**Kick-off: pink museum guide robot**

Science museums keep asking us for a greeter that rolls up to school groups, talks, nods and hands over a leaflet. An operator steers it by radio and speaks through it. We expect to build 5 a year.

**Where it works**
- Indoors, on dusty hard floors, wiped down daily.
- It passes doorways with 800 mm clear width, stands under 1.8 m complete, and turns on the spot in a 1 m aisle with its arms down.
- It climbs 1:12 ramps and crosses floor joints 4 mm high.
- Two people load it into a van, so 75 kg at most.

**What it does**
- At least 0.4 m/s in an empty hall and 0.15 m/s among visitors. If it touches someone at visitor speed, it stops before anything rigid reaches them.
- Head turns and nods; arms rise to the horizontal. Each hand holds 0.3 kg, also with the power off, and pinches a finger with no more than 25 N.
- Three hours of mixed work per charge, refilled overnight by the 12 V, 5 A chargers that the museums already hold.

**What visitors do to it**
- Push it sideways at the shoulder with 80 N on a level floor: it must not tip.
- Tug a hand sideways with 100 N, or press on the brow with 100 N: nothing may break.
- No wiring within reach.

**Safety**
- An emergency stop to ISO 13850; releasing it must not restart motion.
- Without power it stays put on the ramp, yet staff can push it away by hand.

**Cost**
- 9,000 euros each in parts and labour, and 8,000 euros of tooling in all.

**Who makes it**
We are a small-series workshop with machining, sheet metal, welding, woodworking, plastics forming, several kinds of 3D printing and a paint booth. Local suppliers offer castings, mouldings, laminates, springs, gears, extrusions and circuit boards.

The designer's answer:

## What the floor and the visitors ask

I design for 66 kg, or 647 N. Three cases size most of the robot:

- **Ramp.** 1:12 pulls with 647 × sin 4.8° = 54 N, or 2.0 N m at each of two 150 mm wheels.
- **Tug.** 100 N sideways at a palm 443 mm from the shoulder puts 44 N m on that joint.
- **Raised arm.** With estimated masses, (3.6 kg × 0.20 m + 1.2 × 0.40 + 0.3 × 0.56) × 9.81 = 13 N m at the shoulder.

## Choices that shape the robot

| Question | Chosen | Rejected | Why |
|---|---|---|---|
| Steering | Two driven wheels on a middle axle, four casters | Steered front wheels | At 490 mm wheelbase and 45° lock, the outer flank sweeps a radius of 490 + 290 = 780 mm; the aisle allows 500 |
| Wheel mounting | Sprung trailing arms | Fixed axle | With the front casters on a 4 mm joint, a fixed axle hangs about 2 mm off the floor |
| Large shells | Vacuum-formed ABS | Injection moulding; laminate | Eight forming tools leave 1,000 euros each, which buys no mould of this size; laminate means hand lay-up and sanding of 50 shells a year |
| Closing the hand | Spring shuts, servo opens | Servo shuts | 1.5 N m on a 10 mm crank is 150 N on the rod and about 35 N at the open tips; it also lets go without power |
| Battery | Sealed lead, 33 Ah | Lithium | Lead is cheaper, and its 11 kg sit low |

## Keeping the wheels on the floor

Each arm pivots 182 mm ahead of the axle, and its spring acts 245 mm behind the pivot. At 104 N the spring gives 104 × 245/182 = 140 N at the wheel; the arm's weight adds about 30 N. The wheel rises 5 mm and drops 15. At the foot of the ramp it keeps about 126 N, so climbing needs a friction of 54/252 = 0.21.

The motor gives 3.5 N m through a 2:1 belt, rated 6 N m at the wheel after losses. Its spring-applied brake holds 8 N m there. A key-locked knob releases both brakes by cable, and a switch at each release lever keeps the motors dead meanwhile.

## A skirt that gives before the chassis arrives

The skirt floats on four rubber mounts and gives 25 mm lengthways. It is wide enough round the casters to keep those 25 mm free however they swivel; 16 mm closer in, a front caster that points outward would stand only 9 mm from it. Cones under it hold four switches shut, so a broken lead counts as a bump. From 0.2 m/s the robot needs 6.5 mm to trip, 6 for 30 ms of delay and 10 to brake at 2 m/s²: 22.5 mm. That braking takes 66 × 2 = 132 N, which asks a friction of 132/304 = 0.43 under the drive wheels, as braking takes about 36 N off them. A dusty floor may not give that, so among visitors the controller keeps to 0.15 m/s: the 14 mm left for braking then ask 0.8 m/s², or a friction of 53/325 = 0.16. Down a ramp the same stop asks (53 + 54)/311 = 0.34; unless a dusty floor proves to give that, it must go slower there.

## Joints that yield to a hand

- **Shoulder.** A 6 N m worm gearmotor drives 3:1 spur gears, rated 15 N m against the 13 needed. A clutch slips at 18 N m, before the motor stalls. The shaft is 20 mm with a 12 mm bore; the tug gives 44,000/684 = 64 MPa.
- **Elbow.** It needs (1.2 × 0.15 + 0.3 × 0.32) × 9.81 = 2.7 N m. A 0.5 N m gearmotor and a 24:1 worm give 5, and a tolerance ring slips at 7. The 4.8° lead angle holds the forearm without power.
- **Forearm.** Two 4 mm alloy-steel plates stand 20 mm apart, joined by a tie and the palm. They form a frame against the sideways tug.
- **Head turn.** A 3:1 belt gives 2 N m; a slip hub yields when somebody turns the head.
- **Nod.** Even 50 mm off balance, the 2.2 kg head asks 1.1 N m, and the servo's linkage gives 3. The cradle's edge meets its stop posts 44.5 mm from the pivot. A 100 N press 150 mm ahead then loads a post with 15,000/44.5, or about 340 N.
- **Hand.** The spring puts about 60 to 80 N on the rod, which makes 5 N at the tips when shut and 20 N at 47 mm open. A 1.5 mm rubber pad faces each tip.

## Frame inside, loose shells outside

A welded steel chassis carries eight aluminium posts, two shelves and a chest box of two side plates and a bridge. The body's shells carry neither arms nor head, so they can be thin, come off for service, and part at seams with screwed blocks.

| Pieces | Material | Process and what it asks |
|---|---|---|
| Large shells | ABS | Vacuum formed, then trimmed and cut; draft, rounded corners, thicker sheet for the draw |
| Stripes, grille, crest, arm covers, neck sleeve | Resin | Printed and painted; no tooling |
| Lugs, seam blocks | ABS | Filament printed on their sides |
| Chassis, swing arms | Mild steel S235 | Sawn, laser-cut and turned pieces, welded, then powder coated |
| Yoke, cradle, brackets | Mild steel S235 | Laser-cut and bent; pivot holes finished in line afterwards |
| Shelves, side plates, panel | Aluminium 6061-T6 | Laser-cut, tapped; bored pilots set the gear centres |
| Posts, spars | Aluminium 6061-T6 | Sawn stock |
| Shafts, spur gears | Steel C45 | Turned; gears hobbed |
| Forearm plates | 42CrMo4 | Laser-cut; the driven eye is broached |
| Jaw blades, links | Stainless 304 | Laser-cut; blades bent |

Motors, worm sets, belts, bearings, wheels, casters, clutch linings, jaw pads, switches and battery are bought.

## Wires through hollow shafts

The control and driver boards stand on an upright panel behind the rear hatch. Looms rise from there through the hollow neck and shoulder shafts. Each arm has one plug under its shoulder dome. Slack lies at the elbow, inside the barrel. Like leads on a circuit board would fit each other's sockets, so their plugs are coded: each has one way blanked, in a different place, and only its own socket lacks that pin.

The stop button opens a contactor that cuts all motor power. Restarting needs the key turned to its sprung start position.

## Building and opening it

1. Weld the chassis and swing arms; fit posts, casters, springs and drives.
2. Fit the skirt, waist shelf and front cowl.
3. Add panel, chest shelf, shoulder and neck drives, then the front shells and chest back.
4. Build each arm on the bench, slide it onto its shaft and fix it with one cross screw.
5. Fit the head, then the battery from behind, the cowl's back and the hatch.

For service, the hatch opens the electronics; with the cowl's back off too, the battery lifts out.

## Check against the brief

| Target | Verdict |
|---|---|
| 800 mm doorway | Met: 712 mm over the shoulder caps |
| Under 1.8 m | Met: 1,607 mm with antenna |
| 1 m aisle | Met: the nose sweeps about 850 mm |
| 75 kg | Met by estimate: 66 kg; to be weighed |
| 1:12 ramp | Met by calculation: 2.0 of 6 N m; at the top edge the drive wheels reach their upper stops, and one pair of casters lifts about 10 mm |
| 4 mm joints | Met by calculation, at a friction of 0.34 or more: the front casters ask 3.9 N m of each drive wheel, and its own climb 170 × 0.024 = 4.1, of 6; whether dusty floors give that friction has to be measured |
| 0.4 m/s | Met: 64 rpm gives 0.50 |
| Steered and spoken through by radio | To be tested: the receiver carries audio both ways, to a 15 W speaker; range and loudness in a full hall aren't shown |
| 0.15 m/s among visitors, soft stop | Met at the skirt on the level; missed where an arm arrives first: the shoulders stand over 60 mm outside the skirt, and raised hands reach ahead of it. Among visitors the controller lets it drive only with its arms down, but soft switched edges on shoulders and arms must stop it too; their depth has to be worked out within the doorway |
| 80 N at the shoulder | Met by estimate: after leaning, 647 × 0.16/1.08 = 96 N |
| 100 N on a hand | Missed with the hand raised, where the tug can tip the robot; with the arms low, to be tested: the shoulder shaft sees 64 MPa and the forearm plates an estimated 120, but the screwed joints between them are unproved |
| 100 N on the brow | To be tested; the pivot screw stands proud of the yoke, so its bending has to be worked out first |
| Arms to the horizontal, head moves | Met by estimate: 13 of 15 N m at the shoulder; the head turns 60° and nods 10° each way |
| 0.3 kg held without power | To be tested: at a friction of 0.3, bare steel tips would hold 2 × 0.3 × 5 N = 3 N against 2.9; their rubber pads must double that friction; with the arm raised, the shoulder motor's worm must also hold 13/3 = 4.3 N m, which its maker has to confirm |
| Pinch of 25 N | Met at the tips, with 20 N at the widest; missed at the jaws' roots, where a thick finger 35 mm from the pivots gets up to 20 × 97/35 = 55 N; a guard must keep fingers 20 × 97/25 = 78 mm from the pivots, yet let the jaws shut, and its shape has to be worked out |
| Three hours | To be tested: 60% of 396 Wh allows 79 W on average |
| Overnight charge, existing charger | To be tested: about 7 hours at 5 A, plus the final taper; the socket's fuse is 7.5 A, as a 5 A one would run at its full rating, and the socket is rated 10 A, with 1 mm² leads |
| ISO 13850 stop | Restart logic met; the circuit still needs assessment, to performance level c with its single contactor, and the red button needs a yellow background |
| Stays on the ramp, can be pushed | Staying met by calculation, at a friction above 0.21: 8 N m of brake against 2.0. Pushing isn't shown: with the brakes released by key, each N m of drag at the motors' outputs costs 2 × 2/0.075 = 53 N, and their maker must state that drag |
| No wiring within reach, dust | To be tested: looms run inside, and the main joints' ball bearings can be bought sealed, but the bumper leads above the deck must still be probed from under the skirt; daily wiping is open too, as speaker cover, cowl grille and mouth have bare holes and need a trial with a damp cloth |
| Cost | Not costed: parts, labour and tools must be priced before release; formed shells, printed trim, laser-cut plate and the lead battery serve it |

I accept these weak spots, save where a change is named:

- Pushed sideways, it first leans about 3.5° on its springs.
- A full 100 N tug on a raised hand can tip it, so arms stay low in a crowd. Wheels and casters must stand farther out, and the skirt with them: a hand 1.4 m up asks 100 × 1.4/647 = 0.22 m after leaning, not 0.16; how far has to be worked out with the aisle and the doorway.
- The driven forearm plate has about 2° of play on its hexagon.

The model that follows doesn't have the soft edges, the jaws' guard, the stop's yellow background or the wider stance yet. All of them hold up its release.

design.py (build123d, millimetres) builds the pieces and their assembly, and ends with product, the parts list, where each made piece names the folder of its shop programs. Its other words: bodies: what moves as one, the first standing still; joins: how the copies of a body hold; rolls: how it runs on the floor; cables: drawn only; order: each copy with the way it comes from, and how far; show: about six seconds of the product at work; along: threaded on before the wire is fixed; yearly: how many are made in a year; spec: the ratings, loads, sizes and flows of such a product. Part 1 of 6:

FILE: design.py
"""Pink museum guide robot: a wheeled, radio-driven greeter with a turning, nodding head and two arms with grippers."""

import contextlib
import functools
import math
from bisect import bisect

from build123d import *


# ---------------------------------------------------------------- sizes: the skin
WALL = 3
SEAM = 0.5  # each half shell stops this far short of its parting plane
BOND = 0.2  # glue line

# Base. Angles run from straight ahead round to the back.
SKIRT_Z, SKIRT_TOP, SKIRT_EDGE_R, SKIRT_DRAFT = 28, 171, 12, 1.5
SKIRT_PLAN = [(0, 386), (8, 388), (15, 391), (22, 378), (30, 371), (42, 348), (58, 309), (75, 294), (90, 287),
              (115, 300), (140, 346), (160, 356), (180, 350)]  # angle, radius at the top; clears the casters by 25 however they swivel
NOSE = [(20, 27), (70, 26), (100, 24), (125, 16), (150, 6), (171, 0)]  # height, how far the nose stands out
NOSE_SPREAD = [(0, 1), (12, 1), (19, 0.6), (27, 0), (180, 0)]
SKIRT_WINDOW, SKIRT_WINDOW_Y = (430, 336, 40), -42  # width, length, corner radius and middle of the opening under the cowl
SKIRT_SEAM_Y, COWL_SEAM_Y = 95, 60  # skirt and cowl part behind their flanks, so that they come off the built robot
NOSE_HOLE, NOSE_HOLE_AT = 4, (20, 133)
FLANK_RIBS, FLANK_RIB_FIRST, FLANK_RIB_PITCH = 7, 75, 2.6  # pale ribs over the skirt's shoulder: count, angle of the first, and between two
FLANK_RIB_W, FLANK_RIB_T, FLANK_RIB_ARC = 5, 1.5, 60
PATCH_W, PATCH_Z, PATCH_TOP, PATCH_R, PATCH_T = 246, 34, 108, 36, 2.5
COWL_Z, COWL_TOP, COLLAR_R, COWL_EDGE_R, COWL_BORE = 173, 392, 238, 8, 350
COWL_ROWS = [(160, 279, 365, 296), (200, 278, 360, 294), (240, 276, 349, 290), (283, 271, 329, 281), (310, 265, 307, 273),
             (340, 257, 275, 261), (365, 247, 249, 248), (392, 233, 232, 232)]  # height; radius at the side, front and back
COWL_NOSE = [(0, 1), (8, 1.02), (15, 1.02), (28, 0.68), (46, 0.33), (68, 0.09), (90, 0), (180, 0)]  # angle, share of the front's swell
HOOD = [(160, 15, 0), (215, 16, 0), (240, 17.5, 2.6), (262, 20, 3), (287, 27, 3), (307, 39, 3), (327, 55, 2.8), (345, 72, 2.2), (372, 90, 0), (392, 95, 0)]  # height, angle, step
TONGUE = [(160, 5, 3), (220, 6.2, 3), (260, 9.2, 3), (290, 13, 3), (312, 17.5, 2.6), (340, 24, 0), (392, 30, 0)]
CREASE_W = 8
STRIPES = [(374, 39, 76), (358, 33, 66), (342, 28, 47)]  # height, first and last angle
STRIPE_W, STRIPE_T = 12, 2.5
GRILLE_Z, GRILLE_TOP, GRILLE_W0, GRILLE_W1 = 198, 301, 28, 80
GRILLE_ROWS, GRILLE_HOLE, GRILLE_T, GRILLE_TILT = (3, 4, 4, 4, 4, 5, 5, 5, 5, 6, 7, 7, 7), 3, 1.5, 20

# Column
COLUMN_Z, COLUMN_TOP, COLUMN_R, TAPER = 393, 969, 220, 0.9
RELIEF_Y, RELIEF_W, RELIEF_Z0, RELIEF_Z1, RELIEF_SIDE, RELIEF_ROOF = -250, 222, 685, 908, 15, 33
LEG_Y, LEG_W, LEG_Z, LEG_FOOT = -226, 152, 432, 45
GROOVE_W, GROOVE_TOP, GROOVE_SIDE, GROOVE_ROOF = 64, 666, 12, 36
EDGE_R, ROOT_R = 7, 3  # blends on the shells' outside and inside corners
BELLY, BELLY_LAP, BELLY_T, BELLY_Z = 202, 5, 3, 797
PAD_Y, PAD_Z, PAD_W, PAD_H, PAD_HOLES, PANEL_HOLE = 218, 850, 190, 64, (-72, -24, 24, 72), 22.5  # flat on the hatch
PAD_DEPTHS = {"Charging socket": 45, "Stop button": 45, "Key switch": 60, "Brake release": 60}  # behind the flat
SPEAKER_CUT, SPEAKER_PITCH, SPEAKER_FLANGE = 96, 88, 3  # 100 mm speaker
COVER, COVER_H, COVER_DOME, COVER_RISE, COVER_HOLE = 120, 10, 86, 14, 2.5
COVER_RINGS = [(11, 14), (19, 12), (27, 18), (35, 22), (47, 24), (54, 24)]  # radius, holes

# Chest
CHEST_Z, CHEST_TOP, CHEST_R, CHEST_EDGE, CHEST_ROOF = 958, 1200, 202, 12, 1.5
CHEST_NECK_D, CHEST_ARM_D = 184, 40
BAND_R, BAND_TOP, BAND_NOTCH_Z, BAND_NOTCH_W, BAND_BEVEL, BAND_SIDE_Z, BAND_SIDE = 223, 1074, 1042, 262, 25, 1024, 30
FLANK_R, FLANK_Y = 211, 92
LEDGE_X, LEDGE_Z0, LEDGE_Z1 = 219, 1156, 1192
HUMP_X, HUMP_R, HUMP_L, HUMP_RISE = 126, 35, 130, 19
NOTCH_W, NOTCH_Z, NOTCH_R, NOTCH_SLOPE = 106, 1172, 188, 45
CHIN_RIB_ANGLE, CHIN_RIB_H, CHIN_RIB_T, CHIN_RIB_Z = 21, 6, 3, 1190
BAR_W, BAR_H, BAR_RISE, BAR_Z = 226, 46, 3, 1106
LAMP_W, LAMP_H, LAMP_CORNER, LAMP_PITCH, LAMP_ROWS, LAMP_COLUMNS, LAMP_D = 214, 37, 12, 20.5, 17, 10, 8
TRIM_ANGLE, TRIM_H, TRIM_T, TRIM_Z = 64, 9, 1.5, 1060
CARD_W, CARD_H, CARD_T, CARD_Y, CARD_Z = 184, 124, 1, -226, 1013
CARD_EYES = [(-38, 56), (38, 56)]

# Neck and head; the head's origin is the middle of its crease
SLEEVE_D, SLEEVE_RIB, SLEEVE_PITCH, SLEEVE_RIBS, SLEEVE_TOP = 182, 2.4, 6.6, 9, 1290
SLEEVE_BALL = 199  # its smooth top, a ball about the tipping axis
HEAD_Z, HEAD_A, HEAD_B = 1335, 212, 172
DOME_LINE = [(212, 0), (202, 40), (187, 80), (168, 106), (142, 129), (105, 147), (50, 162), (0, 166)]
BOWL_LINE = [(212, 0), (204, -19), (185, -40), (157, -57), (122, -68), (60, -75), (0, -76)]
NECK_OPENING = 200
EYE_X, EYE_Z, EYE_UP, EYE_OUT, EYE_RIM, EYE_D, EYE_SUNK = 55, 62, 20, 14, 60, 47, 3.5
MOUTH_Z, MOUTH_PITCH, MOUTH_ROW, MOUTH_ROWS, MOUTH_HOLE = -11, 9.4, 9, (9, 7, 5, 3, 1), 3.5
EAR_X, EAR_Z, EAR_TILT, EAR_D, EAR_L, EAR_CAP_D, EAR_CAP = 199, 43, 16, 86, 30, 62, 19
CREST_LINE = [(-140, 106), (-130, 120), (-120, 132), (-100, 149), (-80, 160), (-60, 167), (-20, 175.5), (40, 170), (85, 152)]  # y, height of its ridge
MOUTH_WAY = Vector(0, -0.8, -0.6)
CROWN_HOLE = 6.6
CREST_AXIS_Z, CREST_PIPS, CREST_PIP_D = 55, (-112, -72), 9
CREST_PLAN = [(0, -135), (17, -131), (30, -118), (38, -101), (47, -80), (52, -35), (50, 15), (32, 58), (0, 72)]
CROWN_Z, ANTENNA_Z, ANTENNA_L, ANTENNA_D, ANTENNA_TIP, ANTENNA_BALL = DOME_LINE[-1][1], 180, 92, 11, 2.5, 4.5

# Arms; the upper arm hangs along -z from the shoulder axis, the forearm from the elbow axis
SHOULDER_X, SHOULDER_Z, UPPER_L, ELBOW_AHEAD = 296, 1081, 243, 7.5
ARM_WALL, UPPER_D, UPPER_END, UPPER_NOSE, STUB_D, STUB_L = 2.5, 95, 162, 13, 76, 83
BALL_D, BALL_UP, BALL_SCREW, CAP_D, CAP_X, CAP_T = 105, 22, 34, 86, 48, 12
BALL_RIM = 1  # the chamfer that blunts the dome's rim round the cross tube
SPAR_D, BARREL_D, BARREL_L, CHEEK_D, CHEEK_T, CHEEK_BOSS_D = 60, 86, 68, 80, 5, 54
FORE_D, FORE_NECK, FORE_NOSE, CUFF_ROOT, CUFF_END, CUFF_WALL, CUFF_LIP, FORE_SEAM = 92, 58, 24, 196, 242, 7, 2.5, 30

SHOULDER_POSE, ELBOW_POSE, TIP_POSE = -8, 60, 2

# ---------------------------------------------------------------- sizes: the inside
AL, STEEL, C45, FREE, STAINLESS = "aluminium 6061-T6", "mild steel S235", "steel C45", "free-cutting steel 11SMnPb30", "stainless steel 304"
BRONZE, BRASS, TOUGH = "phosphor bronze", "brass C360", "alloy steel 42CrMo4"

# Screws and bearings; every screw into metal is set with medium threadlocker
PITCH = {3: 0.5, 4: 0.7, 5: 0.8, 6: 1, 8: 1.25, 10: 1.5, 22: 1}
CLEAR = {3: 3.4, 4: 4.5, 5: 5.5, 6: 6.6, 8: 9, 10: 11}
PILOT = {2.9: 2.3, 3.5: 2.7}  # for tapping screws
TAP_RUN = 3  # pitches of drilled hole under a blind thread
HEADS = {"ISO4762": {3: (5.5, 3), 4: (7, 4), 5: (8.5, 5), 6: (10, 6), 8: (13, 8)}, "ISO7380": {3: (5.7, 1.65), 5: (9.5, 2.75)},
         "ISO10642": {3: (6.72, 1.86)}, "TAPPING": {2.9: (5.5, 2.4), 3.5: (6.6, 2.9)}}
BEARINGS = {6202: (15, 35, 11), 6004: (20, 42, 12), 6005: (25, 47, 12), 6000: (10, 26, 8), 6900: (10, 22, 6)}
KEYS = {4: (4, 2.5), 5: (5, 3), 6: (4, 2.5), 8: (7, 4)}  # DIN 6885, by width: height, depth in the shaft; the 6 is of the low form, for the hollow shaft
SLIP = 0.04  # what a shaft is under the hole that it slides into
SEAT_GRIP, PIN_GRIP = 0.01, 0.02  # interference of a bearing's seat (k5, N7), and of a pin's reamed hole

# Bearing cartridges: bearing, depth of the bore, body, flange, its thickness, radius of its screws
CARTRIDGES = {"axle": (6202, 74, 44, 64, 6, 27), "shoulder": (6004, 60, 58, 79, 8, 34.5), "neck": (6005, 46, 64, 88, 6, 38)}
LIP, SPIGOT_L, SPIGOT_WALL, RELIEF = 3, 3, 3, 0.4  # past the outer bearing; the pilot that centres it in its plate; a shaft's waist between its seats
POTS = {"shoulder": (25, 40, 24.5), "neck": (30, 46, 28), "elbow": (14, 32, 20)}  # bore, case, radius of the two screws
POT_T, POT_EAR = 10, 3

# Chassis
TUBE, TUBE_WALL, RAIL_H, RAIL_X, RAIL_Z = 25, 2, 15, 107.5, 110
# The chassis stands on a rigid caster at each corner. Pushed sideways it leans 3.5 degrees, onto a swing arm's stop; every tipping edge then lies 200 or more from the centre of mass.
CASTER_X, CASTER_YS, CASTER_Z, CROSS_BAR_L = 145, (-255, 235), RAIL_Z - TUBE, 320
CASTER_D, CASTER_W, CASTER_TRAIL, CASTER_STEM = 63, 22, 18, 40
RAIL_Y0, RAIL_Y1 = CASTER_YS[0] - TUBE / 2, CASTER_YS[1] + TUBE / 2
DECK_T, DECK_W, DECK_Y0, DECK_Y1, DECK_NOTCH, EARTH_AT = 3, 330, -240, 215, (125, -184, -104), (-45, -86)
DECK_TOP = RAIL_Z + RAIL_H + DECK_T
DRIVE_T, DRIVE_GAP, DRIVE_Y1, DRIVE_Z0, DRIVE_Z1, DRIVE_TAIL_Z = 6, 2, 85, 30, 109, 76
DRIVE_X = RAIL_X + TUBE / 2 + DRIVE_GAP + DRIVE_T
DRIVE_BREAK = 0.3  # a hand reaches the plate under the skirt, so its outline is broken on both faces
# Each drive plate is a trailing arm, which carries wheel, belt and motor. Its spring and its weight press the wheel down with 170 N on a level floor; the wheel
# drops 15 and rises 5. With the front casters on a sill of 10 it drops 5 and keeps 148 N; at the foot of a 1:12 ramp it drops 10.2 and keeps 126 N.
SWING_Y, SWING_Z, SWING_RANGE, SWING_D, SWING_PLAY = -182, 50, (-4.7, 1.6), 16, 0.3
SWING_TUBE, SWING_BUSH = (25, 18, 64), (12, 24, 1)  # outside, bore, length; length, flange and its thickness
HANGER_EYE, HANGER_L, HANGER_TOP, HANGER_HOLE = 14, 55, 122, 16.25
STRUT_X, STRUT_Y, SEAT_Z, SEAT_ANGLE, SEAT_HOLE = 145, 63, 66, (30, 4, 30), 13  # the angle's leg, wall and length
GUIDE_D, GUIDE_TAIL, GUIDE_FLANGE, GUIDE_FLANGE_T, GUIDE_THREAD = 16, 10, 24, 3, 13
WHEEL_SPRING = (2.2, 22, 13, 100)  # wire, outside, active coils, free length
END_WASHER = (24, 6.6, 2)
WHEEL_D, WHEEL_W, WHEEL_HUB, WHEEL_X, AXLE_IN, AXLE_KEY = 150, 40, 44, 230, 74, 25
AXLE_Z, MOTOR_Z, MOTOR_BOLTS = WHEEL_D / 2, 66, (28, 52)
MOTOR_SLACK, MOTOR_TAKE_UP = 10, 3  # the motor slides toward the axle to let the belt over the flanges, and away to tension it
MOTOR_CAN, MOTOR_BRAKE_Z, MOTOR_TOP = (24, 30), 130, 164  # the upright can's axis, ahead of the output and out from the plate; heights over the output
# On the brake's cover, from its middle toward the back: the release lever, the sheath bracket's foot, screws and upright, and the adjuster's head
BRAKE_LEVER, SHEATH_FOOT, SHEATH_SCREWS, SHEATH_BACK, ADJUSTER_AT = -18, -2, ((6, 9), (6, -9)), 28, 36
SHEATH_W, SHEATH_H, WIRE_Z, ADJUSTER_L, ADJUSTER_HEAD, ADJUSTER_SOCKET = 30, 28, 18, 25, 12, 8
# Belts: pitch, teeth of the small and the large pulley, width, length
WHEEL_BELT, NECK_BELT = (5, 20, 40, 15, 400), (3, 20, 60, 9, 255)
PULLEY_FLANGE, PULLEY_HUB, BELT_BACK = 1.5, 12, 0.35
BATTERY, TRAY_T, TRAY_H, TERMINAL_X, TERMINAL_Y, BATTERY_LIFT = (200, 130, 150), 2, 30, 75, 35, 58
BATTERY_STOP, STRAP_W, STRAP_T, STRAP_SLOT = (30, 3, 80), 25, 1.5, (28, 4)  # the stop's leg, wall and length
FUSE_H, LUG_T, FUSE_BUSH = 12, 4, (8, 14, 2)  # the bush's shank, and its flange with its thickness
GUARD_DEPTH, GUARD_WALL, GUARD_CORNER, GUARD_Y0, GUARD_Y1, GUARD_TOP, GUARD_NOTCH_Z = 64, 2.4, 8, -163, 42, 114, 99
# The bumper: four soft bobbins give 4.5 N/mm together, and the skirt gives 25 lengthways and 23 sideways. A cone under it holds each switch's ball plunger 2.5 down;
# after 5 (6.5 with the heights 1 off) the ball has risen 1.5 and the contact opens. Beyond that the cone leaves the ball, so the rest of the stroke loads nothing.
BUMPER_X, BUMPER_YS, BOBBIN_D, FEELER_X, FEELER_HOLE, FEELER_BOLTS, SKIRT_LIFT = 145, (-226, 200), 20, 60, 8, 40, 17
CAM_D, CAM_TIP, CAM_H, FEELER_H, FEELER_BALL = 30, 2, 8, 22, 8

# Frame
POST, LOWER_X, LOWER_Y, UPPER_XY, SHELF_T, POST_THREAD = 20, 135, 80, 110, 6, 20
WAIST_TOP, WAIST_R, WAIST_WINDOW = COWL_TOP - WALL, 212, (208, 184)
SHELF_Z, SHELF_R, SHELF_WINDOW = 970, 216, (190, 176)
SHELF_TOP, BRIDGE_TOP, BRIDGE_W, BRIDGE_L = SHELF_Z + SHELF_T, 1180, 264, 216
BRIDGE_Z = BRIDGE_TOP - SHELF_T
SIDE_X, SIDE_T, SIDE_W, SIDE_SCREWS, SIDE_THREAD = 125, 8, 150, (-58, 0, 58), 13
LUG_W, LUG_L, LUG_H, LUG_FOOT, LUG_BACK, LUG_FACE_R, LUG_HOLE, LUG_INSERT = 30, 36, 32, 8, 14, 208, 28, 24
LUG_ROWS = {"foot": (COWL_TOP, 1, (50, -50), (130, -130)), "top": (SHELF_Z, -1, (50, -50), (130, -130)),
            "chest": (SHELF_TOP, 1, (0, 65, -65), (180, 115, -115))}  # height of the feet, the way they point, angles of the bonded and the screwed ones
HATCH_TOP, SLEEVE_SCREW_R = CHEST_Z - 1, 80
BLOCK_L, BLOCK_H, BLOCK_T, BLOCK_SCREW = 44, 30, 9, 12  # seam blocks, bonded in a front shell; the back one is screwed to them
SEAMS = {"skirt": (SKIRT_SEAM_Y, (90, 136)), "cowl": (COWL_SEAM_Y, (215,)), "column": (0, (490, 680, 870)), "chest": (0, (1128,))}  # y of the seam, heights of the blocks

# Shoulder drive; depths run inward from the side plate's outer face
MODULE, PINION_TEETH, GEAR_TEETH, GEAR_W, BACKLASH = 1.5, 20, 60, 10, 0.1
GEAR_CENTRES = MODULE * (PINION_TEETH + GEAR_TEETH) / 2
CLUTCH_D, CLUTCH_SPIGOT, CLUTCH_FACE, LINING_T, PRESSURE_T, CLUTCH_SCREW_R = 68, 50, 13, 1.5, 4, 19
CLUTCH_SCREW_L, CLUTCH_GUIDE, CLUTCH_SPRING = 25, 6.2, (12.5, 6.3, 25)  # the screws' shoulder, their holes in the plate; a die spring's outside, bore and free length
PRESSURE_DEPTH = CLUTCH_FACE + 2 * LINING_T + GEAR_W
SHAFT_IN, SHAFT_BORE, SHAFT_D, SHAFT_KEY, HUB_FLOOR, HUB_KEY, HUB_SCREW_X = 30, 12, 25, 18, 4, 28, -12  # the floor lies out from the arm's axis, the screw in from it
FINGER_R, FINGER_W, BUFFER_R, BUFFER_D, BUFFER_ANGLE, STOP_POST_D = 64, 16, 57, 18, 75, 14
STOP_POST_L = round(PRESSURE_DEPTH + PRESSURE_T - SIDE_T)
SHOULDER_BOLTS, MOTOR_PILOT, PINION_HUB, PINION_SET = (40, 28, 8), 22, 9.5, 10.8
SHOULDER_RANGE, ELBOW_RANGE, TURN_RANGE, TIP_RANGE = (-20, 90), (0, 90), 60, 10

# Neck drive and head
NECK_SHAFT_Z, NECK_BORE, NECK_FLANGE_D, NECK_FLANGE_T, NECK_TOP, YOKE_SCREW_R = 1146, 14, 56, 6, 1247, 21
BRACKET_T, BRACKET_W, BRACKET_Z, BRACKET_Y0, BRACKET_WEB, BRACKET_Y1, BRACKET_SCREW = 4, 50, 1127, 34, 84, 108, (15, 101)
STOP_SCREW, STOP_FLAT, STOP_FLAT_W, OVERRUN, NECK_POT_WAY = 50, 11.5, 9, 2, (-55, 25)
LIMIT_AT, LIMIT, LIMIT_HOLES, LIMIT_BUTTON, LIMIT_TRAVEL = (40, 14.2), (28, 16, 10), ((-11.1, -5.15), (11.1, 5.15)), 3, 2.8
TIP_Z, SHEET, BEND_R = 1295, 3, 4
YOKE_X, YOKE_Y0, YOKE_Y1, YOKE_H, YOKE_EAR = 45, -62, 48, 41, 12
CRADLE_X, CRADLE_Y0, CRADLE_Y1, CRADLE_TOP, CRADLE_DROP, CRADLE_BOLTS = 58, -48, 48, 20, 10, (84, 48, 0, -6)
BUSH_D, BUSH_SEAT, PIVOT_D, PIVOT_L, PIVOT_THREAD, PIVOT_SHIM = 12, 9, 6, 20, 9.5, 1
TIP_STOP_Y, SLIP_HUB = 40, 22
TIP_SERVO, TIP_PIN = (-22, 1274), (-32, 7)
HEAD_PLATE, HEAD_BOLTS, MIC_Y, HEAD_WAY = (350, 84), (326, 22), -128, (-18, 16)
POST_D, EYE_BOARD_D, EYE_SCREW_R, EYE_BACK, EYE_WINDOW_T, EYE_LEDS = 12, 58, 25, 24, 2, 12

# Gearmotors and servos
GEARMOTOR_D, GEARMOTOR_L, GEARMOTOR_OFFSET, GEARMOTOR_PCD, GEARMOTOR_SHAFT = 37, 60, 7, 31, 21
SERVO, SERVO_AXIS, SERVO_HOLES, SERVO_TAB, SERVO_HORN, HORN_T = (40, 20, 26), 10, (48, 10), 2.5, 6.6, 3
SERVO_ARM, SERVO_LINK, LINK_PIN_D = 10, 28, 4

# Upper arm and elbow; the elbow's sizes run from its axis, with y toward the back
SPAR_WALL, HUB_TOP, HUB_SPIGOT, HUB_PIN_Z, HUB_WAY, HUB_SCREW_Y = 2, 22, 30, -38, (15, 18), 18
PAD_D, PAD_TOP, PAD_FLOOR, ARM_SOCKET, ARM_SOCKET_Y, ARM_PLUG = 54, 44, 4, (12, 14, 11), -13, (10, 22, 8)  # the plug's diameter, length and depth in its socket
WORM_MODULE, WORM_D, WORM_TEETH, WORM_WHEEL_W = 1.25, 15, 24, 10
WORM_Z0, WORM_Z1, WORM_HUB, WORM_HUB_Z, WORM_BORE, WORM_PIN = -10, 10, 11.5, 18, 8, 2.5
WORM_Y, WORM_LEAD = (WORM_D + WORM_MODULE * WORM_TEETH) / 2, math.pi * WORM_MODULE
WORM_START = 1 / 4  # where the groove crosses +x, in leads
WORM_ANGLE = math.degrees(math.atan(WORM_MODULE / WORM_D))
TAIL_D, TAIL_SEAT, TAIL_Z, TAIL_L, TAIL_WAY = 6, 9, -24, 6, 12  # the bush under the worm
MOUNT_Z, MOUNT_H, MOUNT_RIB, WORM_COLLAR, COLLAR_H, SPAR_SCREWS = 36, 33, 6, 20, 8, (135, -135)
MOUNT_WAY_D, MOUNT_WAYS = 8.5, ((-20, -0.5), (20, -0.5))  # for the potentiometer's cable and the servo's
MOUNT_SCREWS = [(x * s, y) for x, y in ((15, -8.5), (22.5, 9.5)) for s in (1, -1)]
BARREL_BORE, WORM_WAY, SLOT_W, SLOT_CORNER, SLOT_BACK, SLOT_TOP = 60, 18.5, 4.6, 2.1, 27, 6
SLIP_RING, ELBOW_HEX, HEX_PLAY = (12, 13.5, 12), 10.2, 0.1  # tolerance ring: shaft, bore, width; the bone's hexagon, and what the shaft's is under it
CHEEK_SPIGOT, CHEEK_BOSS, CHEEK_SCREW_R, CHEEK_THREAD, ELBOW_COLLAR, ELBOW_SEAT = 3, 3, 35.5, 8, 14, 17

# Forearm and gripper; lengths run from the elbow axis
BONE_X, BONE_T, BONE_W, BONE_END, BONE_EYE, BONE_NECK, BONE_WAY = 10, 4, 34, 192, 29, (-2, 23), (14, 58, 10)
TIE_AT, TIE_T, TIE_L, TIE_PITCH = (65, 4), 12, 28, 18  # the block between the two bones
GRIP_SERVO, CROSS_PIN, CROSS_FACE, JAW_GAP = 119, 143.5, 157, (3.4, 50)  # the gap is between the blades, and their pads fill it when shut
CROSS_D, CROSS_L, CROSS_SOCKET, ROD_D, CLEVIS_D = 16, 18, 6, 6, 10
SPRING_WIRE, SPRING_D, SPRING_COILS, SPRING_FREE, SPRING_POCKET = 1.6, 15, 9, 53, 10
GRIP_LINK_W, GRIP_LINK_EYE, LOST_MOTION, LOST_MOTION_W = 9, 4.1, 7, 4.2  # the link and its eye; the crank pin's free travel in its slot, and the slot's width
PALM_D, PALM_ROOT, PALM_FACE, PALM_END, PALM_TONGUE, PALM_SCREWS, CUFF_SCREW = 36, 179, 214.5, 226, 10, (11.5, 186), 201
JAW_X, JAW_PIVOT, JAW_LEVER, JAW_LINK, JAW_LINK_T = 9.5, 221, 24, 16, 2
CARRIER_W, CARRIER_H, CARRIER_BACK, CARRIER_L, CARRIER_SLOT, CARRIER_WINDOW, BLADE_SCREWS = 12, 22, 5, 35, 28, (6, 13, 11.5), (8, 31.5)
BLADE_T, BLADE_LINE, BLADE_TIPS = 3, ((6, -13), (6, -52), (-5, -80)), {"outer": 107, "inner": 97}
JAW_PAD = (13, 9, 1.5)  # rubber on each blade's tip: length, width, thickness
SEAM_SCREWS, SEAM_BOSS_R, RIB_AT = ((1, 186), (-1, 186), (-1, 92)), 36, 72  # top or bottom, length

# Electronics
PANEL_W, PANEL_Z0, PANEL_Z1, PANEL_T, PANEL_SCREWS = 240, 565, 955, 4, (585, 760, 935)
PANEL_Y = -UPPER_XY + POST / 2
BOARD_T, BOARD_INSET, STANDOFF = 1.6, 4, 8
LIMB_BOARD, CONTROL_BOARD, LAMP_BOARD = (66, 96), (120, 96), (214, 36)
LIMB_XS, LIMB_Z, CONTROL_AT = (70, 0, -70), 902, (42, 798)
LAMP_BACK, LAMP_BOSS, LAMP_SCREWS, LENS_L = -160, 3, [(x, 0) for x in (-102.5, 0, 102.5)], 6
UNITS = {"Fuse block": ((42, 612), (84, 60, 34)), "Contactor": ((-58, 612), (46, 46, 44)), "Wheel driver": ((42, 705), (84, 70, 24)),
         "Motor fuses": ((-58, 656), (64, 28, 30)), "Amplifier": ((-58, 705), (64, 54, 22)), "Receiver": ((-58, 800), (54, 36, 16))}  # place on the panel; width, height, depth
LIMB_PLUGS = {"power": (-6, -41), "bus": (8, -41), "motor 1": (-25, -10), "motor 2": (25, -10), "pot 1": (-14, 41), "servo": (0, 41), "pot 2": (14, 41),
              "left limit": (-6, 31), "right limit": (6, 31)}
CONTROL_PLUGS = {"power": (-44, -41), "key": (-28, -42), "stop": (-13, -42), "coil": (2, -42), "wheels": (19, -42), "charger": (34, -42),
                 "left brake": (22, -30), "right brake": (34, -30),
                 **{f"bumper {k + 1}": (52, 12 * k - 30) for k in range(4)},
                 "radio": (-42, 42), **{f"bus {k + 1}": (13 * k - 26, 42) for k in range(3)}, "left eye": (12, 42), "right eye": (23, 42), "lamps": (39, 42)}
LAMP_PLUG, EYE_PLUG = (-41, 0), (0, -22)


# ---------------------------------------------------------------- helpers
LOW = (Align.CENTER, Align.CENTER, Align.MIN)
HIGH = (Align.CENTER, Align.CENTER, Align.MAX)
CUT = Mode.SUBTRACT
SIDES = (1, -1)


def sin(a): return math.sin(math.radians(a))
def cos(a): return math.cos(math.radians(a))
def tan(a): return math.tan(math.radians(a))


def ring(count, r, first=0):
    """Points evenly spaced on a circle."""
    return [(r * cos(first + 360 * k / count), r * sin(first + 360 * k / count)) for k in range(count)]


def corners(w, h, x=0, y=0):
    """The four corners of a rectangle."""
    return [(x + a * w / 2, y + b * h / 2) for a in SIDES for b in SIDES]


def read(rows, x, column=1):
    """A table's column at x, on a smooth curve through its rows that never overshoots them."""
    xs, ys = [r[0] for r in rows], [r[column] for r in rows]
    rates = [(q - p) / (b - a) for a, b, p, q in zip(xs, xs[1:], ys, ys[1:])]
    slopes = [rates[0], *(2 * p * q / (p + q) if p * q > 0 else 0 for p, q in zip(rates, rates[1:])), rates[-1]]
    k = min(max(bisect(xs, x) - 1, 0), len(xs) - 2)
    h = xs[k + 1] - xs[k]
    t = (x - xs[k]) / h
    return (1 + 2 * t) * (1 - t) ** 2 * ys[k] + t * (1 - t) ** 2 * h * slopes[k] + t * t * (3 - 2 * t) * ys[k + 1] + t * t * (t - 1) * h * slopes[k + 1]


def steps(a, b, count):
    return [a + (b - a) * k / count for k in range(count + 1)]


def around(r, angle, z):
    """A point at an angle from straight ahead (-y), toward +x."""
    return Vector(r * sin(angle), -r * cos(angle), z)


def inside(radius, angle, z, depth):
    """The radius of a surface that lies depth under radius(angle, z), measured square to it."""
    r = radius(angle, z)
    across = (radius(angle + 0.5, z) - radius(angle - 0.5, z)) / math.radians(r)
    return r - depth * math.sqrt(1 + across ** 2 + (radius(angle, z + 0.5) - radius(angle, z - 0.5)) ** 2)


def curve(points):
    return Edge.make_spline(points, parameters=list(range(len(points))))


def turned(outline, plane=Plane.XZ):
    """A body of revolution about the plane's y axis, from its half outline of (radius, height)."""
    with BuildPart() as p:
        with BuildSketch(plane):
            Polygon(*outline, align=None)
        revolve(axis=Axis(plane.origin, plane.y_dir))
    return p.part


def eased(outline, c=0.5):
    """A half outline with its square outside corners chamfered: the lead-ins of a turned piece."""
    turn = sum(a[0] * b[1] - a[1] * b[0] for a, b in zip(outline, outline[1:] + outline[:1]))
    out = []
    for before, corner, after in zip(outline[-1:] + outline, outline, outline[1:] + outline[:1]):
        u, v = (Vector(*q) - Vector(*corner) for q in (before, after))
        if c and corner[0] and abs(u.dot(v)) < 1e-6 and v.cross(u).Z * turn > 0 and min(u.length, v.length) > 2 * c + 0.1:
            out += [(corner[0] + c * w.X / w.length, corner[1] + c * w.Y / w.length) for w in (u, v)]
        else:
            out.append(corner)
    return out


def trimmed(solid, faces, depth=0):
    """What lies depth behind all the faces (point, outward normal)."""
    for point, normal in faces:
        solid = solid.split(Plane(point, z_dir=normal).offset(-depth), keep=Keep.BOTTOM)
    return solid


def both(faces):
    """The faces and their mirror images in x."""
    return faces + [((-p[0], p[1], p[2]), (-n[0], n[1], n[2])) for p, n in faces]


def block(x0, x1, y0, y1, z0, z1):
    return Solid.make_box(x1 - x0, y1 - y0, z1 - z0, Plane((x0, y0, z0)))


def rod(d, start, along, length):
    return Solid.make_cylinder(d / 2, length, Plane(start, z_dir=along))


def front(y=0):
    """A sketch plane seen from the front, with x and z as they are; extruding runs toward the viewer."""
    return Plane.XZ.offset(-y)


def facing(origin, z, x=None):
    return Location(Plane(origin, x_dir=x, z_dir=z))


def spot(frame, x=0, y=0, z=0):
    """A point of a frame, in the product's coordinates."""
    return (frame * Pos(x, y, z)).position


def way(frame, x=0, y=0, z=0):
    """A direction of a frame, in the product's coordinates."""
    return spot(frame, x, y, z) - frame.position


def holes(d, points):
    """Round holes in the sketch that is being drawn."""
    with Locations(*points):
        Circle(d / 2, mode=CUT)


def blind(size, mouth, along, depth):
    """A blind tapped hole: the thread, the core hole under it and the drill's point."""
    core = (6.8 if size == 8 else size - PITCH[size]) / 2
    floor = depth + TAP_RUN * PITCH[size]
    return facing(mouth, along) * turned([(0, -1), (size / 2, -1), (size / 2, depth), (core, depth), (core, floor - 0.6 * core), (0, floor)])


def tube_line(outside, bore, length, start=0):
    return [(bore / 2, start), (outside / 2, start), (outside / 2, start + length), (bore / 2, start + length)]


def journal(kind, start):
    """A cartridge shaft's outline from start to its shoulder: a slip fit for its hub, and the bearings' two tight seats with a waist between them."""
    (d, _, width), end = BEARINGS[CARTRIDGES[kind][0]], CARTRIDGES[kind][1]
    slip, seat, waist = (d - SLIP) / 2, (d + SEAT_GRIP) / 2, (d - RELIEF) / 2
    return [(slip, start), (slip, -1), (seat, -0.5), (seat, width + 1), (waist, width + 1), (waist, end - width - 1), (seat, end - width - 1), (seat, end)]


def key_seat(width, length, d, z):
    """The seat of a parallel key on the +x side of a shaft along z, about the height z."""
    with BuildPart() as p:
        with BuildSketch(Plane.YZ.offset(d / 2 - KEYS[width][1])):
            with Locations((0, z)):
                SlotOverall(length, width, rotation=90)
        extrude(amount=width)
    return p.part


def key_top(width, d):
    """How far a hub's keyway reaches from the axis."""
    return d / 2 + KEYS[width][0] - KEYS[width][1] + 0.3


def keyway_cut(width, d):
    return block(0, key_top(width, d), -width / 2, width / 2, -100, 100)


def gear_face(module, teeth, addendum=1.1):
    """Involute teeth of 20 degrees, the first on +x; the blank's rim gives their tips."""
    pitch = module * teeth / 2
    base, tip, root = pitch * cos(20), pitch + addendum * module, pitch - 1.25 * module
    involute = lambda r: math.degrees(math.sqrt(max(r * r / base ** 2 - 1, 0)) - math.acos(min(base / r, 1)))
    half = lambda r: 90 / teeth - math.degrees(BACKLASH / 2 / pitch) + involute(pitch) - involute(r)
    polar = lambda r, a: Vector(r * cos(a), r * sin(a))
    radii, edges = steps(max(base, root), tip, 4), []
    for k in range(teeth):
        a, after = 360 * k / teeth, 360 * (k + 1) / teeth
        edges += [Edge.make_spline([polar(r, a + s * half(r)) for r in radii]) for s in SIDES]
        edges += [Edge.make_three_point_arc(polar(tip, a - half(tip)), polar(tip, a), polar(tip, a + half(tip))),
                  Edge.make_three_point_arc(polar(root, a + half(root)), polar(root, (a + after) / 2), polar(root, after - half(root)))]
        if root < base:
            edges += [Edge.make_line(polar(root, a + s * half(root)), polar(base, a + s * half(root))) for s in SIDES]
    face = Face(Wire.combine(edges)[0])
    return face if face.normal_at().Z > 0 else -face


def strip(line, t, r, y0, y1):
    """Bent sheet from y0 to y1; its underside runs along the line of (x, z), and r is the inside radius."""
    points = [Vector(*p) for p in line]
    ups = [(b - a).normalized().rotate(Axis.Z, 90) for a, b in zip(points, points[1:])]
    upper = [p + (u + v) * (t / (1 + u.dot(v))) for p, u, v in zip(points, ups[:1] + ups, ups + ups[-1:])]
    with BuildPart() as p:
        with BuildSketch(front(y1)) as s:
            Polygon(*points, *upper[::-1], align=None)
            for low, high, u, v in zip(points[1:], upper[1:], ups, ups[1:]):
                for corner, radius in zip((high, low) if u.cross(v).Z > 0 else (low, high), (r, r + t)):
                    fillet(s.vertices().sort_by_distance(corner)[0], radius)
        extrude(amount=y1 - y0, dir=(0, -1, 0))
    return p.part


def belt_radii(belt):
    """The pitch radii of a belt's pulleys."""
    return [belt[0] * teeth / (2 * math.pi) for teeth in belt[1:3]]


def belt_centres(belt):
    small, large = belt_radii(belt)
    free = belt[4] - math.pi * (small + large)
    return (free + math.sqrt(free ** 2 - 8 * (large - small) ** 2)) / 4


def pulley_width(belt):
    return belt[3] + 2 * PULLEY_FLANGE + 1


def knee(a, ra, b, rb):
    """Where a link ra long from a meets a link rb long from b, to the left of a to b."""
    a, span = Vector(*a), Vector(*b) - Vector(*a)
    along = (ra * ra - rb * rb + span.length ** 2) / (2 * span.length)
    return a + span.normalized() * along + span.normalized().rotate(Axis.Z, 90) * math.sqrt(ra * ra - along * along)


def rod_pin(gap):
    """How far from the elbow the push rod's pin stands when the jaws' tips are gap apart."""
    x, length = BLADE_LINE[-1][0], BLADE_TIPS["inner"]
    turn = math.degrees(math.asin((gap / 2 - JAW_X) / math.hypot(x, length)) - math.atan2(x, length))
    return JAW_PIVOT + JAW_LEVER * cos(turn) - math.sqrt(JAW_LINK ** 2 - (JAW_X + JAW_LEVER * sin(turn)) ** 2)


BUMPER_MOUNTS, FEELERS, CASTERS = ([(s * x, y) for s in SIDES for y in ys] for x, ys in ((BUMPER_X, BUMPER_YS), (FEELER_X, BUMPER_YS), (CASTER_X, CASTER_YS)))
LOWER_POSTS, UPPER_POSTS, SLEEVE_SCREWS = corners(2 * LOWER_X, 2 * LOWER_Y), corners(2 * UPPER_XY, 2 * UPPER_XY), ring(4, SLEEVE_SCREW_R, 45)
SIDE_BOLTS = [(s * (SIDE_X - SIDE_T / 2), y) for s in SIDES for y in SIDE_SCREWS]
MOTOR_Y = -math.sqrt(belt_centres(WHEEL_BELT) ** 2 - (AXLE_Z - MOTOR_Z) ** 2)
GEARMOTOR_BOLTS = [(x, y - GEARMOTOR_OFFSET) for x, y in ring(6, GEARMOTOR_PCD / 2) if y < 1]
SERVO_BOLTS = corners(*SERVO_HOLES, SERVO_AXIS - SERVO[0] / 2)
LAMPS = [((k - (LAMP_COLUMNS - 1) / 2) * LAMP_PITCH, row * LAMP_ROWS / 2) for row in SIDES for k in range(LAMP_COLUMNS)]
SPRING_SEAT = PALM_ROOT + SPRING_POCKET
SPRING_FITTED = SPRING_SEAT - CROSS_FACE
ROD_PIN = rod_pin(2 * (JAW_X + BLADE_LINE[-1][0]))
ROD_TRAVEL = [round(rod_pin(gap) - ROD_PIN, 2) for gap in JAW_GAP]


# ---------------------------------------------------------------- base shells
def skirt_radius(angle, z):
    a = abs((angle + 180) % 360 - 180)
    return read(SKIRT_PLAN, a) + (SKIRT_TOP - z) * tan(SKIRT_DRAFT) + read(NOSE, z) * read(NOSE_SPREAD, a)


def skirt_ring(z, depth):
    """The skirt's plan at the height z, depth under its outside."""
    half = [*range(0, 36, 4), *range(36, 180, 12)]
    angles = [-180, *(-a for a in half[:0:-1]), *half]
    return Edge.make_spline([around(inside(skirt_radius, a, z, depth), a, z) for a in angles], periodic=True, parameters=[*angles, 180])


@functools.cache
def skirt_form(depth):
    """The skirt as a solid, depth under its outside; it runs on a little below the rim."""
    knee, r = SKIRT_TOP - SKIRT_EDGE_R, SKIRT_EDGE_R - depth
    levels = [(z, 0) for z in (*steps(SKIRT_Z - 2 - depth, knee - 24, 8), knee - 12, knee - 5)] + [(knee + r * sin(a), r * (1 - cos(a))) for a in steps(0, 90, 4)]
    return Solid.make_loft([Wire([skirt_ring(z, depth + tuck)]) for z, tuck in levels])


def seam_places(shell):
    """Where a shell's seam blocks sit, on both flanks: the origin is on the seam, inside the wall; z points out, and x to the back."""
    radius = {"skirt": skirt_radius, "cowl": cowl_radius, "column": lambda a, z: column_radius(z), "chest": lambda a, z: FLANK_R}[shell]
    (y, heights), places = SEAMS[shell], []
    for z in heights:
        at, angle = lambda a, h=0: around(radius(a, z + h), a, z + h), 90
        for _ in range(6):
            angle = 90 + math.degrees(math.asin(y / radius(angle, z)))
        back = (at(angle + 3) - at(angle - 3)).normalized()
        out = back.cross(at(angle, 10) - at(angle, -10)).normalized()
        vectors = (at(angle) - out * (WALL + BOND), out, back)
        places += [facing(*(Vector(s * v.X, v.Y, v.Z) for v in vectors)) for s in SIDES]
    return places


def seam_holes(shell, turn=Location()):
    """A point outside each seam screw's hole, and the way in."""
    return [(spot(turn * at, BLOCK_SCREW, 0, WALL + 1), way(turn * at, z=-1)) for at in seam_places(shell)]


def seam_side(shell, back):
    """What lies ahead of a shell's seam, or behind it."""
    y = SEAMS[shell][0]
    return block(-400, 400, *((y + SEAM, 500) if back else (-500, y - SEAM)), 0, 500)


def make_skirt(back):
    with BuildPart() as p:
        add(skirt_form(0))
        add(skirt_form(WALL), mode=CUT)
        split(bisect_by=Plane.XY.offset(SKIRT_Z))
        add(seam_side("skirt", back), mode=Mode.INTERSECT)
        with BuildSketch(Plane.XY.offset(SKIRT_TOP)):
            with Locations((0, SKIRT_WINDOW_Y)):
                RectangleRounded(*SKIRT_WINDOW)
            for d, points in ((CLEAR[6], BUMPER_MOUNTS), (FEELER_HOLE, FEELERS)):
                with Locations(*points):
                    Circle(d / 2)
        extrude(amount=2 * WALL, both=True, mode=CUT)
        add([rod(CLEAR[5], at, inward, 8) for at, inward in seam_holes("skirt")] if back else rod(NOSE_HOLE, (NOSE_HOLE_AT[0], 0, NOSE_HOLE_AT[1]), (0, -1, 0), 500), mode=CUT)
    return p.part


def patch_on(radius, rows, near, far):
    """A skin that follows a shell, from near to far under its outside; rows are (height, first angle, last angle)."""
    wires = []
    for z, a0, a1 in rows:
        lines = [[around(inside(radius, a, z, depth), a, z) for a in steps(a0, a1, 12)] for depth in (near, far)]
        wires.append(Wire([curve(lines[0]), Edge.make_line(lines[0][-1], lines[1][-1]), curve(lines[1][::-1]), Edge.make_line(lines[1][0], lines[0][0])]))
    return Solid.make_loft(wires)


def make_nose_patch():
    """The rubbing pad on the skirt's nose."""
    with BuildPart() as p:
        add(patch_on(skirt_radius, [(z, -24, 24) for z in steps(PATCH_Z - 4, PATCH_TOP + 4, 6)], -BOND - PATCH_T, -BOND))
        with BuildSketch(front(-300)):
            with Locations((0, (PATCH_Z + PATCH_TOP) / 2)):
                RectangleRounded(PATCH_W, PATCH_TOP - PATCH_Z, PATCH_R)
        extrude(amount=200, mode=Mode.INTERSECT)
    return p.part


def flank_rib_place(angle):
    """On the middle line of the skirt's rounded shoulder; x points out."""
    z = SKIRT_TOP - SKIRT_EDGE_R
    middle = skirt_ring(z, SKIRT_EDGE_R)
    at = lambda a: middle.closest_points(around(skirt_radius(a, z) - SKIRT_EDGE_R, a, z))[0]
    return facing(at(angle), (0, 0, 1), (at(angle + 0.5) - at(angle - 0.5)).cross(Vector(0, 0, 1)))


def make_flank_rib():
    with BuildPart() as p:
        with BuildSketch() as s:
            with Locations((SKIRT_EDGE_R + BOND / 4, 0)):
                Rectangle(FLANK_RIB_T, FLANK_RIB_W, align=(Align.MIN, Align.CENTER))
            fillet(s.vertices().group_by(Axis.X)[-1], FLANK_RIB_T - 0.5)
        revolve(axis=Axis((0, 0, 0), (0, -1, 0)), revolution_arc=FLANK_RIB_ARC)
    return p.part


def make_bumper_cam():
    """A cone of 28 degrees that hangs under the skirt's top, on z = 0; its spigot centres it over the switch"""
    spigot = (FEELER_HOLE - BOND) / 2
    return turned([(0, -CAM_H), (CAM_TIP / 2, -CAM_H), (CAM_D / 2, -0.6), (CAM_D / 2, 0), (spigot, 0), (spigot, WALL - 0.5), (spigot - 0.5, WALL), (0, WALL)])


def cowl_radius(angle, z):
    """The cowl's cheeks, without the two raised layers of its front."""
    a = abs((angle + 180) % 360 - 180)
    side, ahead, back = (read(COWL_ROWS, z, k) for k in (1, 2, 3))
    return side + (ahead - side) * read(COWL_NOSE, a) + (back - side) * min(cos(a), 0) ** 2


def hood_radius(angle, z):
    return cowl_radius(angle, z) + read(HOOD, z, 2)


def tongue_radius(angle, z):
    return hood_radius(angle, z) + read(TONGUE, z, 2)


def crease(rows, z):
    """The angles between which a raised layer blends down."""
    ramp = math.hypot(math.degrees(CREASE_W / cowl_radius(read(rows, z), z)), CREASE_W * 0.85 * (read(rows, z + 0.5) - read(rows, z - 0.5)))
    return read(rows, z) - ramp / 3, read(rows, z) + 2 * ramp / 3


def cowl_point(angle, z, depth=0):
    """On the cowl with its two raised layers, or depth under it."""
    if depth:
        normal = (cowl_point(angle + 0.01, z) - cowl_point(angle - 0.01, z)).cross(cowl_point(angle, z + 0.05) - cowl_point(angle, z - 0.05))
        return cowl_point(angle, z) - normal.normalized() * depth
    r = cowl_radius(angle, z)
    for rows in (HOOD, TONGUE):
        start, end = crease(rows, z)
        r += read(rows, z, 2) * (1 + cos(180 * min(max((abs((angle + 180) % 360 - 180) - start) / (end - start), 0), 1))) / 2
    return around(r, angle, z)


def cowl_section(z, depth, level):
    """Round the cowl: tongue, hood and cheeks, with a blend at each crease; level: flat, for an end of the loft."""
    half = [*crease(TONGUE, z), *crease(HOOD, z)]
    angles = [-half[0], *half, *(360 - a for a in half[::-1])]
    lines = [[cowl_point(a, z, depth) for a in steps(a0, a1, count)] for a0, a1, count in zip(angles, angles[1:], (6, 5, 8, 5, 36, 5, 8, 5))]
    return Wire([curve([Vector(p.X, p.Y, z - level * depth) if level else p for p in line]) for line in lines])


@functools.cache
def cowl_form(depth):
    """The cowl with its round collar, as a solid, depth under its outside."""
    knee = COWL_TOP - COWL_EDGE_R
    with BuildPart() as p:
        with BuildSketch(Plane.XZ) as collar:
            Polygon((0, knee - 20), (COLLAR_R + 1 - depth, knee - 20), (COLLAR_R - depth, COWL_TOP - depth), (0, COWL_TOP - depth), align=None)
            fillet(collar.vertices().group_by(Axis.Y)[-1].sort_by(Axis.X)[-1], COWL_EDGE_R - depth)
        revolve(axis=Axis.Z)
        heights = steps(COWL_Z - 3, knee - 0.5, 16)
        add(Solid.make_loft([cowl_section(z, depth, 0.4 * (z in (heights[0], heights[-1]))) for z in heights]))
    return p.part


def grille_plane():
    """Square to the cowl's front, in the middle of the grille."""
    z = (GRILLE_Z + GRILLE_TOP) / 2
    return Plane(around(tongue_radius(0, z), 0, z), x_dir=(1, 0, 0), z_dir=(0, -cos(GRILLE_TILT), sin(GRILLE_TILT)))


def grille_holes():
    height, out = (GRILLE_TOP - GRILLE_Z) / cos(GRILLE_TILT), []
    for k, count in enumerate(GRILLE_ROWS):
        share = (k + 0.7) / (len(GRILLE_ROWS) + 0.4)
        width = GRILLE_W0 + (GRILLE_W1 - GRILLE_W0) * share - 11
        out += [(x, height * (share - 0.5)) for x in steps(-width / 2, width / 2, count - 1)]
    return out


def make_cowl(back):
    with BuildPart() as p:
        add(cowl_form(0))
        add(cowl_form(WALL), mode=CUT)
        split(bisect_by=Plane.XY.offset(COWL_Z))
        with BuildSketch(Plane.XY.offset(COWL_TOP)):
            Circle(COWL_BORE / 2)
            with Locations(*lug_screws("foot")):
                Circle(CLEAR[5] / 2)
        extrude(amount=2 * WALL, both=True, mode=CUT)
        with BuildSketch(grille_plane()):
            with Locations(*grille_holes()):
                Circle((GRILLE_HOLE + 0.5) / 2)
        extrude(amount=30, both=True, mode=CUT)
        add(seam_side("cowl", back), mode=Mode.INTERSECT)
        if back:
            add([rod(CLEAR[5], at, inward, 8) for at, inward in seam_holes("cowl")], mode=CUT)
    return p.part


def make_grille():
    h = (GRILLE_TOP - GRILLE_Z) / cos(GRILLE_TILT) / 2
    with BuildPart() as p:
        add(patch_on(tongue_radius, [(z, -10, 10) for z in steps(GRILLE_Z - 12, GRILLE_TOP + 10, 9)], -BOND - GRILLE_T, 1))
        add(cowl_form(-BOND / 2), mode=CUT)
        with BuildSketch(grille_plane()) as s:
            Polygon((-GRILLE_W0 / 2, -h), (GRILLE_W0 / 2, -h), (GRILLE_W1 / 2, h), (-GRILLE_W1 / 2, h), align=None)
            fillet(s.vertices(), 2)
            holes(GRILLE_HOLE, grille_holes())
        extrude(amount=40, both=True, mode=Mode.INTERSECT)
    return p.part

def make_stripe(row, side):
    z, first, last = STRIPES[row]
    rise = STRIPE_W / math.hypot(1, hood_radius(first + 10, z + 0.5) - hood_radius(first + 10, z - 0.5))
    with BuildPart() as p:
        add(patch_on(hood_radius, [(h, first, last) for h in steps(z - rise / 2, z + rise / 2, 3)], -BOND - STRIPE_T, 1))
        add(cowl_form(-BOND / 2), mode=CUT)
        if side < 0:
            mirror(about=Plane.YZ, mode=Mode.REPLACE)
    return p.part


# ---------------------------------------------------------------- column
def column_radius(z):
    return COLUMN_R - (z - COLUMN_Z) * tan(TAPER)


def blended(solid, hollow, depth, where=lambda at: True, least=20):
    """Rounds a form's inside (hollow) or outside corners of least degrees and more, where their middles meet the test."""
    faces, edges = {}, []
    for face in solid.faces():
        for edge in face.edges():
            faces.setdefault(edge, []).append(face)
    for edge, pair in faces.items():
        if len(pair) == 2 and edge.length > 0.01 and where(edge.center()):
            a, b = (face.normal_at(edge @ 0.5) for face in pair)
            if a.get_angle(b) > least and solid.is_inside(edge @ 0.5 + (a - b).normalized() * 0.1) == hollow:
                edges.append(edge)
    return solid.fillet(ROOT_R + depth if hollow else EDGE_R - depth, edges)


@functools.cache
def column_form(relief, depth=0):
    """The column as a solid, depth under its outside; it runs on past both ends."""
    low, high = COLUMN_Z - 30, COLUMN_TOP + 30
    drum = turned([(0, low), (column_radius(low) - depth, low), (column_radius(high) - depth, high), (0, high)], Plane.YZ)
    if not relief:
        flanks = [((x * PAD_W / 2, -PAD_Y, PAD_Z + z * PAD_H / 2), (x, -0.4, z)) for x, z in ((1, 0), (-1, 0), (0, 1), (0, -1))]
        pad = drum.fuse(trimmed(block(-150, 150, -300, -160, 600, 1000), [((0, -PAD_Y, 0), (0, -1, 0)), *flanks], depth)).solid()
        return blended(pad, True, depth, lambda at: abs(at.Z - PAD_Z) < PAD_H)
    knee, foot = Vector(RELIEF_W / 2, RELIEF_Y, RELIEF_Z0), Vector(LEG_W / 2, LEG_Y, LEG_Z)
    flank = Vector(cos(RELIEF_SIDE), -sin(RELIEF_SIDE), 0)
    shin = (knee - foot).cross(Vector(-sin(RELIEF_SIDE), -cos(RELIEF_SIDE), 0))
    wedge = trimmed(block(-200, 200, -300, -140, 300, 1100), [
        (knee, (0, -1, 0)), (knee, (0, LEG_Z - RELIEF_Z0, RELIEF_Y - LEG_Y)), (foot, (0, -sin(LEG_FOOT), -cos(LEG_FOOT))),
        ((0, RELIEF_Y, RELIEF_Z1), (0, -sin(RELIEF_ROOF), cos(RELIEF_ROOF))), *both([(tuple(knee), tuple(flank)), (tuple(knee), tuple(shin))])], EDGE_R)
    groove = trimmed(block(-100, 100, -300, -150, 300, 800), [
        ((0, -column_radius(LEG_Z) - 0.5, LEG_Z), (0, cos(TAPER), -sin(TAPER))), ((0, RELIEF_Y, GROOVE_TOP), (0, sin(GROOVE_ROOF), cos(GROOVE_ROOF))),
        *both([((GROOVE_W / 2, LEG_Y, 0), (cos(GROOVE_SIDE), sin(GROOVE_SIDE), 0))])], -depth)
    groove = groove.fillet(ROOT_R + depth, [e for e in groove.edges() if e.center().Y > -299 and e.center().Z > 301])
    with BuildPart() as p:
        add(blended(offset(wedge, EDGE_R - depth, mode=Mode.PRIVATE).cut(groove).solid(), False, depth, lambda at: at.Y < -150, 3))
        add(drum)
    return blended(p.solid(), True, depth, lambda at: at.Z < high - 5, 3)


def half_shell(form, kind, low, high):
    """The -y half of a form's skin, between two heights."""
    with BuildPart() as p:
        add(form(kind))
        add(form(kind, WALL), mode=CUT)
        add(block(-300, 300, -300, -SEAM, low, high), mode=Mode.INTERSECT)
    return p.part


def make_column_front():
    with BuildPart() as p:
        add(half_shell(column_form, True, COLUMN_Z, COLUMN_TOP))
        with BuildSketch(front(RELIEF_Y)):
            with Locations((0, BELLY_Z)):
                RectangleRounded(BELLY, BELLY, 3.5)  # the cutter's radius
        extrude(amount=WALL + 0.5, both=True, mode=CUT)
    return p.part


def make_rear_hatch():
    """The column's back half, with a flat for charging socket, stop button, key switch and brake release."""
    with BuildPart() as p:
        add(half_shell(column_form, False, COLUMN_Z, HATCH_TOP))
        add([rod(CLEAR[5], at, way, 8) for row in ("foot", "top") for at, way in shell_screw_holes(row)], mode=CUT)
        add([rod(CLEAR[5], at, inward, 8) for at, inward in seam_holes("column", HALF_TURN)], mode=CUT)
        add([rod(PANEL_HOLE, (x, -PAD_Y - 1, PAD_Z), (0, 1, 0), 6) for x in PAD_HOLES], mode=CUT)
    return p.part


def make_belly_panel():
    """White acrylic, bonded behind the relief's window; it is the speaker's baffle too."""
    with BuildPart() as p:
        with BuildSketch():
            RectangleRounded(BELLY + 2 * BELLY_LAP, BELLY + 2 * BELLY_LAP, 2)
            Circle(SPEAKER_CUT / 2, mode=CUT)
            with Locations(*corners(SPEAKER_PITCH, SPEAKER_PITCH)):
                Circle(CLEAR[4] / 2, mode=CUT)
        extrude(amount=BELLY_T)
    return p.part
